**Kick-off: scaffold support bracket for elevator shafts**

Elevator mechanics need a working deck in the shaft before there is a car to stand on. We will make a bracket that fastens to a guide rail and carries the ends of the deck planks. Two brackets on facing rails carry one deck. Volume is 400 brackets a year, sold in pairs.

**Site interfaces**
- T-section guide rails, blade 15.9 to 19.1 mm thick, with at least 33 mm of plain blade behind the nose. No drilling. Any marks must be light enough to dress out.
- Planks 235 mm wide and 38 mm thick. The two outermost are fixed with M12 bolts; the rest lie loose and must not slide off.

**Targets**
- Deck at least 1.5 m wide, within a clear space of 1.85 m.
- Load per bracket: 5 kN spread evenly, or 2.5 kN on one half only. Scaffold rules ask for four times the load without failure or slip.
- At most 30 kg, as two people hoist it.
- Level within 1 degree by fitting alone.
- Tightened with a hand wrench of up to 450 mm and a pull of at most 250 N. No loose pieces to handle while fitting.
- Load rating readable by the fitter, and protected when brackets are stacked.
- Years of reuse in damp, dusty shafts, with wearing parts replaceable on site.

**Our shop**
We are a steel fabrication and machining shop. Rolled sections come in metric sizes with square corners. The milling machine's travel is much shorter than this deck is wide. Lots are 50 to 100, too few for forging dies or casting patterns.

---

**Seven planks and an uneven crew**

Six planks of 235 mm make 1410 mm, which is too narrow. Eight make 1880 mm, which is too wide for the space. The deck therefore has seven, 1645 mm in all, and I make the ledge 1676 mm long.

The 5 kN load, four times over, is 20 kN on the rail. A crew on one side puts 2.5 kN at a quarter of the length, 419 mm from the middle. That is 1.05 kN m trying to turn the bracket on the rail. The planks also bear in front of the rail, so the top of the bracket is pulled away from it. As a design load I enter 5.5 kN, a tenth above the brief; the sums below use the brief's loads.

**A ledge that also stops the planks**

The ledge passes in front of the rail's nose and reaches out equally on both sides. It has to carry the plank ends and keep them from sliding toward the rail.

A flat bar of 75 x 10 mm has a section modulus of 1250 mm³, so 1.05 kN m gives about 840 MPa. A square tube is strong enough but needs a stop strip welded along it. An angle does both jobs: one leg carries the planks and the upright leg stops them and gives depth.

An angle of 60 x 60 x 8 mm has about 7060 mm³. That gives 148 MPa at the rated load and 594 MPa at four times, above the 355 MPa yield of S355. An angle of 100 x 100 x 12 mm weighs about 30 kg before it has a clamp. I take 75 x 75 x 10 mm in S355. With its toes rounded it has about 13,000 mm³, which gives 81 MPa in simple bending, or 323 MPa at four times.

The upright leg stands 65 mm above the plank seat, well over the 38 mm planks. Two 12.7 mm holes, 1447.8 mm apart, take the M12 bolts through the middle of the outer planks. Five planks fit between those two with 38 mm to spare, so the bolted planks trap the loose ones sideways.

**Gripping a blade that can't be drilled**

Two plates drawn together by bolts need those bolts in front of the nose. The plates then tilt as they close, unless a spacer matches each blade thickness, and one plate is loose in the fitter's hands. A wedge is also a loose piece, and a knock from below can free it.

I use a one-piece U-shaped block with set screws through both jaws. It is pushed onto the blade and the screws are run in. The screws face each other, so they squeeze the blade without bending it.

At 94 N m and a torque factor of 0.2, a 5/8 in screw pushes with 94 / (0.2 x 0.0159) = 30 kN. Two facing pairs at a friction of 0.15 hold 4 x 30 x 0.15 = 18 kN, short of 20 kN. Three pairs hold 27 kN. Cup points bite as well, which soft pads would not, but they mark the rail.

**Level without a spirit level**

The slot is 22.2 mm wide, so the thickest blade enters with 3.2 mm to spare. A 15.9 mm blade has 6.4 mm, and over the block's 244.3 mm height that would allow 1.5 degrees of tilt. The fitter therefore runs in one row first, until it presses the blade flat on the opposite jaw. The second row then bites. Both brackets must use the jaw on the same side of the shaft, or their plank holes are up to 6.4 mm out of line.

A round relief of 4 mm radius at each jaw root lets a blade with lightly broken edges lie flat against the jaw. Between the reliefs a land 6.5 mm wide bears on the nose and sets the depth.

**The block: jaws, web and foot**

The slot is 28.6 mm deep, within the 33 mm of plain blade. Each jaw is 26.4 mm thick and holds at least 22 mm of thread, well over one diameter. On the thin blade the 44.5 mm screws still keep their heads 11.7 mm clear of the block, so all their force goes into the rail.

The screws try to spread the jaws, and the web in front of the slot holds them together. It is 33.4 mm thick at the reliefs and 30.9 mm behind the label recess. If each screw is carried only by 38.1 mm of height, twice the top screws' distance from the seat, the web there sees 25.5 MPa of tension and 138 MPa of bending, 164 MPa together.

A crew can't be relied on to spread its load, so the end screws stand 177.8 mm apart. At 76.2 mm, four times the one-sided load would press them with 4 x 1.05 / 0.0762 = 55 kN, well above their preload of 30 kN, and the clamp would slacken.

The block runs on 44 mm below the lowest screws, so that its foot presses on the rail's nose. From the foot to the middle screw is 133 mm, the lever that resists the forward pull of the planks.

**Joining ledge and block**

The front 25.4 mm of the block lies under the angle. A shoulder 3 mm high locates the heel. A fillet weld runs all round: 10 mm at the front and sides, 6 mm along the heel. The heel has 8 mm of land in front of the reliefs, and the rail's nose stays 5 mm clear of that bead.

**Making 400 a year**

The angle is sawn from stock and drilled in a jig. It is too long for the mill, so its other faces stay as rolled and only the two toes are rounded, in light passes on a long-bed router. The brief lists no such machine, so the shop must confirm that it has one or can send the work out.

The block is sawn from 75 x 65 mm bright bar in S355, and its outer faces stay as drawn. Building it from three plates would put welds at the jaw roots, where the stress is highest. The slot is open at both ends so that a cutter runs through, and a ball mill forms the reliefs. The threads run out into the slot. A small cutter engraves the load rating 1 mm deep in the front, above the label.

The weldment is powder-coated with slot and threads masked. The label is white self-adhesive polyester, cut by laser, in a recess 2.5 mm deep. The six square-head, cup-point set screws, 5/8-11 UNC x 1 3/4 in, are bought. They turn right out for replacement.

**Order of assembly**

The block stands in a fixture on a dummy blade. The angle is clamped on its seat against the shoulder, the threads are plugged, the block is preheated, and the weld is laid on alternate sides. After inspection and coating, three screws go into each jaw and the label goes into its recess. Each bracket is tried on a sample rail.

**Check against the brief**

One change called for below is not yet in the model: its threads are cut directly in the block, without inserts.

*Deck and planks:* met. Seven planks make at least 1645 mm, and with the outer two bolted they span 1683 mm, inside 1.85 m.

*Rail fit:* met for both blade thicknesses. The cups mark the running faces; whether the marks dress out is to be tested.

*Mass:* met at 26.2 kg: angle 18.0, block 7.7, screws 0.5.

*Wrench:* met for the pull. 94 N m on 450 mm is 209 N. The top screws are centred only 19 mm below the level of the angle's underside and 89 mm above the next ones, so the room to swing is to be tested.

*No loose pieces:* met in normal fitting, though no catch stops a screw from being turned right out.

*Level:* to be tested on the sample rail, since it depends on the welding fixture.

*Even load, 5 kN:* met in the angle at 81 MPa, or about 100 MPa if it is free to bend sideways, which cuts its effective modulus to about 10,550 mm³. Four times the load is not shown: the free angle would see about 400 MPa, above its yield of 355 MPa, and planks bearing near the toe add twist. Either the bolted planks must be shown to hold the angle sideways, or it needs a heavier section. Four times the load is then to be tested.

*Slip at 20 kN:* to be tested. Planks near the toe bear 88 mm in front of the screws and add a pull of 20 x 88 / 133 = 13 kN. The resultant is 24 kN against 27 kN, a thin margin that rests on the assumed friction. No bracket carries people before a proof load on a rail.

*Load on one half:* the weld holds. Its section modulus of 24,070 mm³ gives 44 MPa, about 58 MPa with the forward overhang, and 232 MPa at four times, against 470 / √3 = 271 MPa. By calculation the clamp holds too: 1.05 kN m over the 177.8 mm between end screws is 5.9 kN, and 23.6 kN at four times, under the preload of 30 kN. Even if the pressed cups sink and take no more than 30 kN, the facing ones keep 6.4 kN. The three pairs then hold 0.15 x (2 x 30 + 2 x 36.4) = 20 kN, against 10 kN of load and 10 x 88 / 133 = 6.6 kN of forward pull, 12 kN together. If the cups don't sink, a screw carries up to 30 + 23.6 / 2 = 42 kN, and the web sees 164 x 42 / 30 = 230 MPa, under its yield of 325 MPa. The peak in the jaw roots is higher: the estimate below grows to 300 x 42 / 30 = 420 MPa, above that yield. It has to be worked out again with the true height per screw, and the web made thicker if it stays too high. After that, four times the load on one half is to be tested.

*Jaw roots:* the peak in the reliefs is estimated at about 300 MPa against 325 MPa, the yield of S355 in a bar this thick, still to be tested, and a one-sided load adds to it. At the rated load it puts 5.9 / 2 = 3 kN more on a screw, a tenth, which would make 330 MPa if only 38.1 mm of height carried each screw. There is at least 63 mm for each; how much that helps must be worked out before release, and the test must confirm it. The screws therefore need a torque wrench, and the torque is checked at each use.

*Rating label:* protected from flat faces, as it lies 2 mm below the surface, and it faces forward. A screw head of another bracket could still reach into the recess. The rating is therefore also engraved in the steel above the label: 5 kN at most, and 2.5 kN a side. How long the print stays readable is to be tested.

*Damp and reuse:* the screws, which wear, can be replaced on site: met. The block's threads wear too and cannot: missed. They must become wire thread inserts, which can be renewed on site. These need holes about 18.9 mm wide, which would cut into the reliefs at the jaw roots, and they may change the screw force at 94 N m. Where the screw rows then stand, whether the jaw roots hold and what force the screws give have to be worked out. Coating life is to be tested. The masked slot and threads are bare steel and can rust; oil would raise the screw force at the set torque and lower the grip on the rail. The fitting instructions therefore call for a wire brush before each use, and no oil.

design.py (build123d, millimetres) builds the pieces and their assembly, and ends with product, the parts list, where each made piece names the folder of its shop programs. Its other words: bodies: what moves as one, the first standing still; joins: how the copies of a body hold; joints: a tree, each at 0 in the pose drawn; order: each copy with the way it comes from, and how far; show: about six seconds of the product at work; stands: false if it is held, hung or bolted down; mounted: what a wall, door or bench holds; comes_out: pulls right out; carries: the load of its use; yearly: how many are made in a year; spec: the ratings, loads, sizes and flows of such a product.

FILE: design.py
"""Scaffold support bracket: a plank ledge that clamps on the blade of an elevator guide rail."""
from math import radians, tan

from build123d import *

INCH = 25.4

ANGLE_LENGTH = 66 * INCH
LEG = 75
WALL = 10
TOE_R = 8
PLANK_HOLE_D = INCH / 2
PLANK_HOLE_PITCH = 57 * INCH
PLANK_HOLE_GAUGE = 1.5 * INCH  # from the heel

BLOCK_W = 75
BLOCK_D = 65
BLOCK_H = 9.5 * INCH  # under the angle
SEAT = 1 * INCH  # how far the block reaches under the angle
SHOULDER = 3  # behind the seat; it locates the heel for welding
SLOT_W = 7 / 8 * INCH  # for T guide rail blades of 5/8 to 3/4 in (ISO 7465 T89, T127, T140-1)
SLOT_DEPTH = 1.125 * INCH  # the floor bears on the rail's nose and keeps it 5 mm off the heel weld
RELIEF_R = 4  # a round groove at the root of each jaw eases the notch
RELIEF_DEPTH = 3  # below the floor, so that the blade can lie flat on either jaw
RECESS_W = 1.75 * INCH
RECESS_H = 103
RECESS_DEPTH = 2.5
RECESS_R = INCH / 4

# Two facing rows of set screws
SCREWS_PER_ROW = 3
ROW_PITCH = 3.5 * INCH  # wide, so that a load on one side doesn't slacken the clamp
ROW_EDGE = 0.75 * INCH  # from the back of the block, and the same below the seat
BLADE = 0.75 * INCH  # the thickest blade; the points stand that far apart
THIN_BLADE = 5 / 8 * INCH

# Square head set screw with cup point, ASME B18.6.2, 5/8-11 UNC x 1 3/4 in
SCREW_D = 5 / 8 * INCH
THREAD_PITCH = INCH / 11
SCREW_LENGTH = 1.75 * INCH
HEAD_AF = 5 / 8 * INCH
HEAD_H = 15 / 32 * INCH  # the standard's shallow crown is drawn flat
HEAD_BEVEL = 30  # degrees, under the head's corners
HEAD_TURN = 45
CUP_D = 9
CUP_DEPTH = 2.7

# Capacity tag
TAG_W = 1.5 * INCH
TAG_H = 3.75 * INCH
TAG_R = INCH / 8
TAG_T = 0.5
TAG_MARGIN = INCH / 8  # above the foot of the block

# Load rating engraved above the tag: each line and its height above the foot
RATING_LINES = {"MAX 5 kN": 140, "2.5 kN A SIDE": 125}
RATING_SIZE = 9
RATING_DEPTH = 1

JAW = (BLOCK_W - SLOT_W) / 2
RELIEF_PITCH = SLOT_W - 2 * RELIEF_R
ROW_Y = BLOCK_D - ROW_EDGE
ROW_Z = [BLOCK_H - ROW_EDGE - i * ROW_PITCH for i in range(SCREWS_PER_ROW)]
HEAD_X = BLADE / 2 + SCREW_LENGTH
PLANK_HOLES = [(side * PLANK_HOLE_PITCH / 2, PLANK_HOLE_GAUGE) for side in (-1, 1)]
SCREW_PLACES = [(side, z) for side in (-1, 1) for z in ROW_Z]


def make_angle():
    """Origin: middle of the heel. The flat leg points to +y and carries the planks."""
    with BuildPart() as angle:
        with BuildSketch(Plane.YZ) as section:
            Polygon((0, 0), (LEG, 0), (LEG, WALL), (WALL, WALL), (WALL, LEG), (0, LEG), align=None)
            for toe in (LEG, WALL), (WALL, LEG):
                fillet(section.vertices().sort_by_distance(toe)[0], TOE_R)
        extrude(amount=ANGLE_LENGTH / 2, both=True)
        with Locations(*PLANK_HOLES):
            Hole(PLANK_HOLE_D / 2)
    return angle.part


def make_clamp_block():
    """Origin: middle of the lower front edge. The jaws point to +y."""
    with BuildPart() as block:
        # U section: two jaws with relieved roots, and a web
        with BuildSketch():
            Rectangle(BLOCK_W, BLOCK_D, align=(Align.CENTER, Align.MIN))
            with Locations((0, BLOCK_D)):
                Rectangle(RELIEF_PITCH, 2 * SLOT_DEPTH, mode=Mode.SUBTRACT)
                with GridLocations(RELIEF_PITCH, 0, 2, 1):
                    SlotOverall(2 * (SLOT_DEPTH + RELIEF_DEPTH), 2 * RELIEF_R, rotation=90, mode=Mode.SUBTRACT)
        extrude(amount=BLOCK_H + SHOULDER)
        # Seat of the angle
        with BuildSketch(Plane.XY.offset(BLOCK_H)):
            Rectangle(BLOCK_W, SEAT, align=(Align.CENTER, Align.MIN))
        extrude(amount=SHOULDER, mode=Mode.SUBTRACT)
        # Tag recess, open at the bottom
        with BuildSketch(Plane.XZ):
            RectangleRounded(RECESS_W, 2 * RECESS_H, RECESS_R)
        extrude(amount=-RECESS_DEPTH, mode=Mode.SUBTRACT)
        # Engraved load rating
        with BuildSketch(Plane.XZ):
            for words, z in RATING_LINES.items():
                with Locations((0, z)):
                    Text(words, font_size=RATING_SIZE)
        extrude(amount=-RATING_DEPTH, mode=Mode.SUBTRACT)
        # 5/8-11 UNC threads, in line through both jaws so that each pair squeezes the blade
        with Locations(*[Plane.YZ * Pos(ROW_Y, z) for z in ROW_Z]):
            Hole(SCREW_D / 2)
    return block.part


def make_set_screw():
    """Origin: under the head. The cup points to -z."""
    point_length = (SCREW_D - CUP_D) / 2
    with BuildPart() as screw:
        # Square head, bevelled underneath
        with BuildSketch():
            Rectangle(HEAD_AF, HEAD_AF)
        extrude(amount=HEAD_H)
        Cone(SCREW_D / 2, SCREW_D / 2 + HEAD_H / tan(radians(HEAD_BEVEL)), HEAD_H,
             align=(Align.CENTER, Align.CENTER, Align.MIN), mode=Mode.INTERSECT)
        # Shank and cup point
        with BuildSketch(Plane.XZ):
            Polygon((0, 0), (0, CUP_DEPTH - SCREW_LENGTH), (CUP_D / 2, -SCREW_LENGTH),
                    (SCREW_D / 2, point_length - SCREW_LENGTH), (SCREW_D / 2, 0), align=None)
        revolve(axis=Axis.Z)
    return screw.part


def make_capacity_tag():
    """Origin: middle of the adhesive face."""
    with BuildPart() as tag:
        with BuildSketch():
            RectangleRounded(TAG_W, TAG_H, TAG_R)
        extrude(amount=TAG_T)
    return tag.part


if __name__ == "__main__":
    screw = Rot(0, 0, HEAD_TURN) * make_set_screw()
    assembly = Compound(children=[
        Location((0, 0, 0)) * make_clamp_block(),  # Clamp block-1
        Location((0, SEAT, BLOCK_H), (0, 0, 180)) * make_angle(),  # Angle-1
        Location((0, RECESS_DEPTH, TAG_MARGIN + TAG_H / 2), (90, 0, 0)) * make_capacity_tag(),  # Capacity tag-1
        *[Location((side * HEAD_X, ROW_Y, z), (0, side * 90, 0)) * screw for side, z in SCREW_PLACES],  # Set screw
    ])

# Screw travel in degrees, clockwise toward the blade
DEGREES_PER_MM = 360 / THREAD_PITCH
SCREW_OUT = -(BLOCK_W - BLADE) / 2 * DEGREES_PER_MM
SCREW_HOME = (HEAD_X - BLOCK_W / 2) * DEGREES_PER_MM  # a real thread ends up to two turns sooner
SCREW_FLUSH = -(SLOT_W - BLADE) / 2 * DEGREES_PER_MM
SCREW_ON_THIN_BLADE = SCREW_FLUSH + (SLOT_W - THIN_BLADE) * DEGREES_PER_MM  # with the blade on the other jaw
SCREWS = {f"screw {n}": (f"Set screw-{n}", side, z) for n, (side, z) in enumerate(SCREW_PLACES, 1)}

# Ratings
DECK_LOAD = 5500  # N, half of a 5 1/2 x 6 ft deck at 75 lb/sq ft
SCREW_TORQUE = 94  # N m, 70 ft-lb
SCREW_FORCE = 30000  # N, of one screw at that torque

product = {
    "name": "Elevator shaft scaffold support bracket",
    "yearly": 400,
    "pieces": {
        "Angle": {"folder": "angle", "material": "structural steel S355", "finish": "#5c5854 paint"},
        "Clamp block": {"folder": "clamp_block", "material": "structural steel S355", "finish": "#5c5854 paint"},
        "Capacity tag": {"folder": "capacity_tag", "material": "PET", "finish": "white plastic"},
        "Set screw": {"bought": "square head set screw, cup point, hardened, ASME B18.6.2 5/8-11 UNC x 1 3/4 in",
                      "material": "alloy steel 42CrMo4", "finish": "steel", "grams": 80,
                      "threads": [{"male": True, "d": SCREW_D, "pitch": THREAD_PITCH,
                                   "from": [0, 0, 0], "to": [0, 0, -SCREW_LENGTH]}]},
    },
    "bodies": {"bracket": ["Clamp block-1", "Angle-1", "Capacity tag-1"],
               **{name: [copy] for name, (copy, side, z) in SCREWS.items()}},
    # One MIG fillet all round the seat, in a jig with a dummy blade, on the preheated block:
    # 10 mm at the front and sides, 6 mm along the heel
    "joins": [["Angle-1", "Clamp block-1", "weld"],
              ["Capacity tag-1", "Clamp block-1", "glue"]],  # self-adhesive
    # In use a screw stops on the rail's blade, and its preload keeps it set; the rail is not drawn
    "joints": [{"name": name, "type": "screw", "on": "bracket", "moves": name,
                "at": [side * HEAD_X, ROW_Y, z], "axis": [-side, 0, 0], "pitch": THREAD_PITCH,
                "range": [SCREW_OUT, SCREW_HOME], "comes_out": True}
               for name, (copy, side, z) in SCREWS.items()],
    # The weldment is coated before screws and tag go on; the screws are turned in, not pushed
    "order": [{"put": ["Clamp block-1"]},
              {"put": ["Angle-1"], "from": [0, 0, 1], "travel": 30},
              *[{"put": [copy], "from": [side, 0, 0], "travel": SCREW_LENGTH} for copy, side, z in SCREWS.values()],
              {"put": ["Capacity tag-1"], "from": [0, -1, 0], "travel": 20}],
    # The left row presses the blade flat on the right jaw, which squares the ledge; then the right row bites.
    "show": [{"move": {name: SCREW_OUT * 0.8 for name in SCREWS}, "seconds": 2},
             *[{"move": {name: turn for name, (copy, side, z) in SCREWS.items() if side == row}, "seconds": 2}
               for row, turn in ((-1, SCREW_ON_THIN_BLADE), (1, SCREW_FLUSH))]],
    "stands": False,
    "mounted": ["Clamp block-1"],  # the rail holds it through the six cup points, one jaw and the floor
    "carries": [{"on": ["Angle-1"], "newtons": DECK_LOAD}],
    "spec": {"size": [ANGLE_LENGTH, None, BLOCK_H + LEG], "grams": 26200,
             "loads": [*[{"joint": name, "newton_metres": SCREW_TORQUE} for name in SCREWS],
                       # The deck loaded on one side of the rail only
                       {"on": "Angle-1", "newtons": DECK_LOAD / 2, "way": [0, 0, -1],
                        "at": [ANGLE_LENGTH / 4, SEAT - PLANK_HOLE_GAUGE, BLOCK_H + WALL]},
                       # Each row spreading its jaw, taken at the middle screw
                       *[{"on": "Clamp block-1", "newtons": SCREWS_PER_ROW * SCREW_FORCE, "way": [side, 0, 0],
                          "at": [side * SLOT_W / 2, ROW_Y, ROW_Z[1]]} for side in (-1, 1)]]},
}
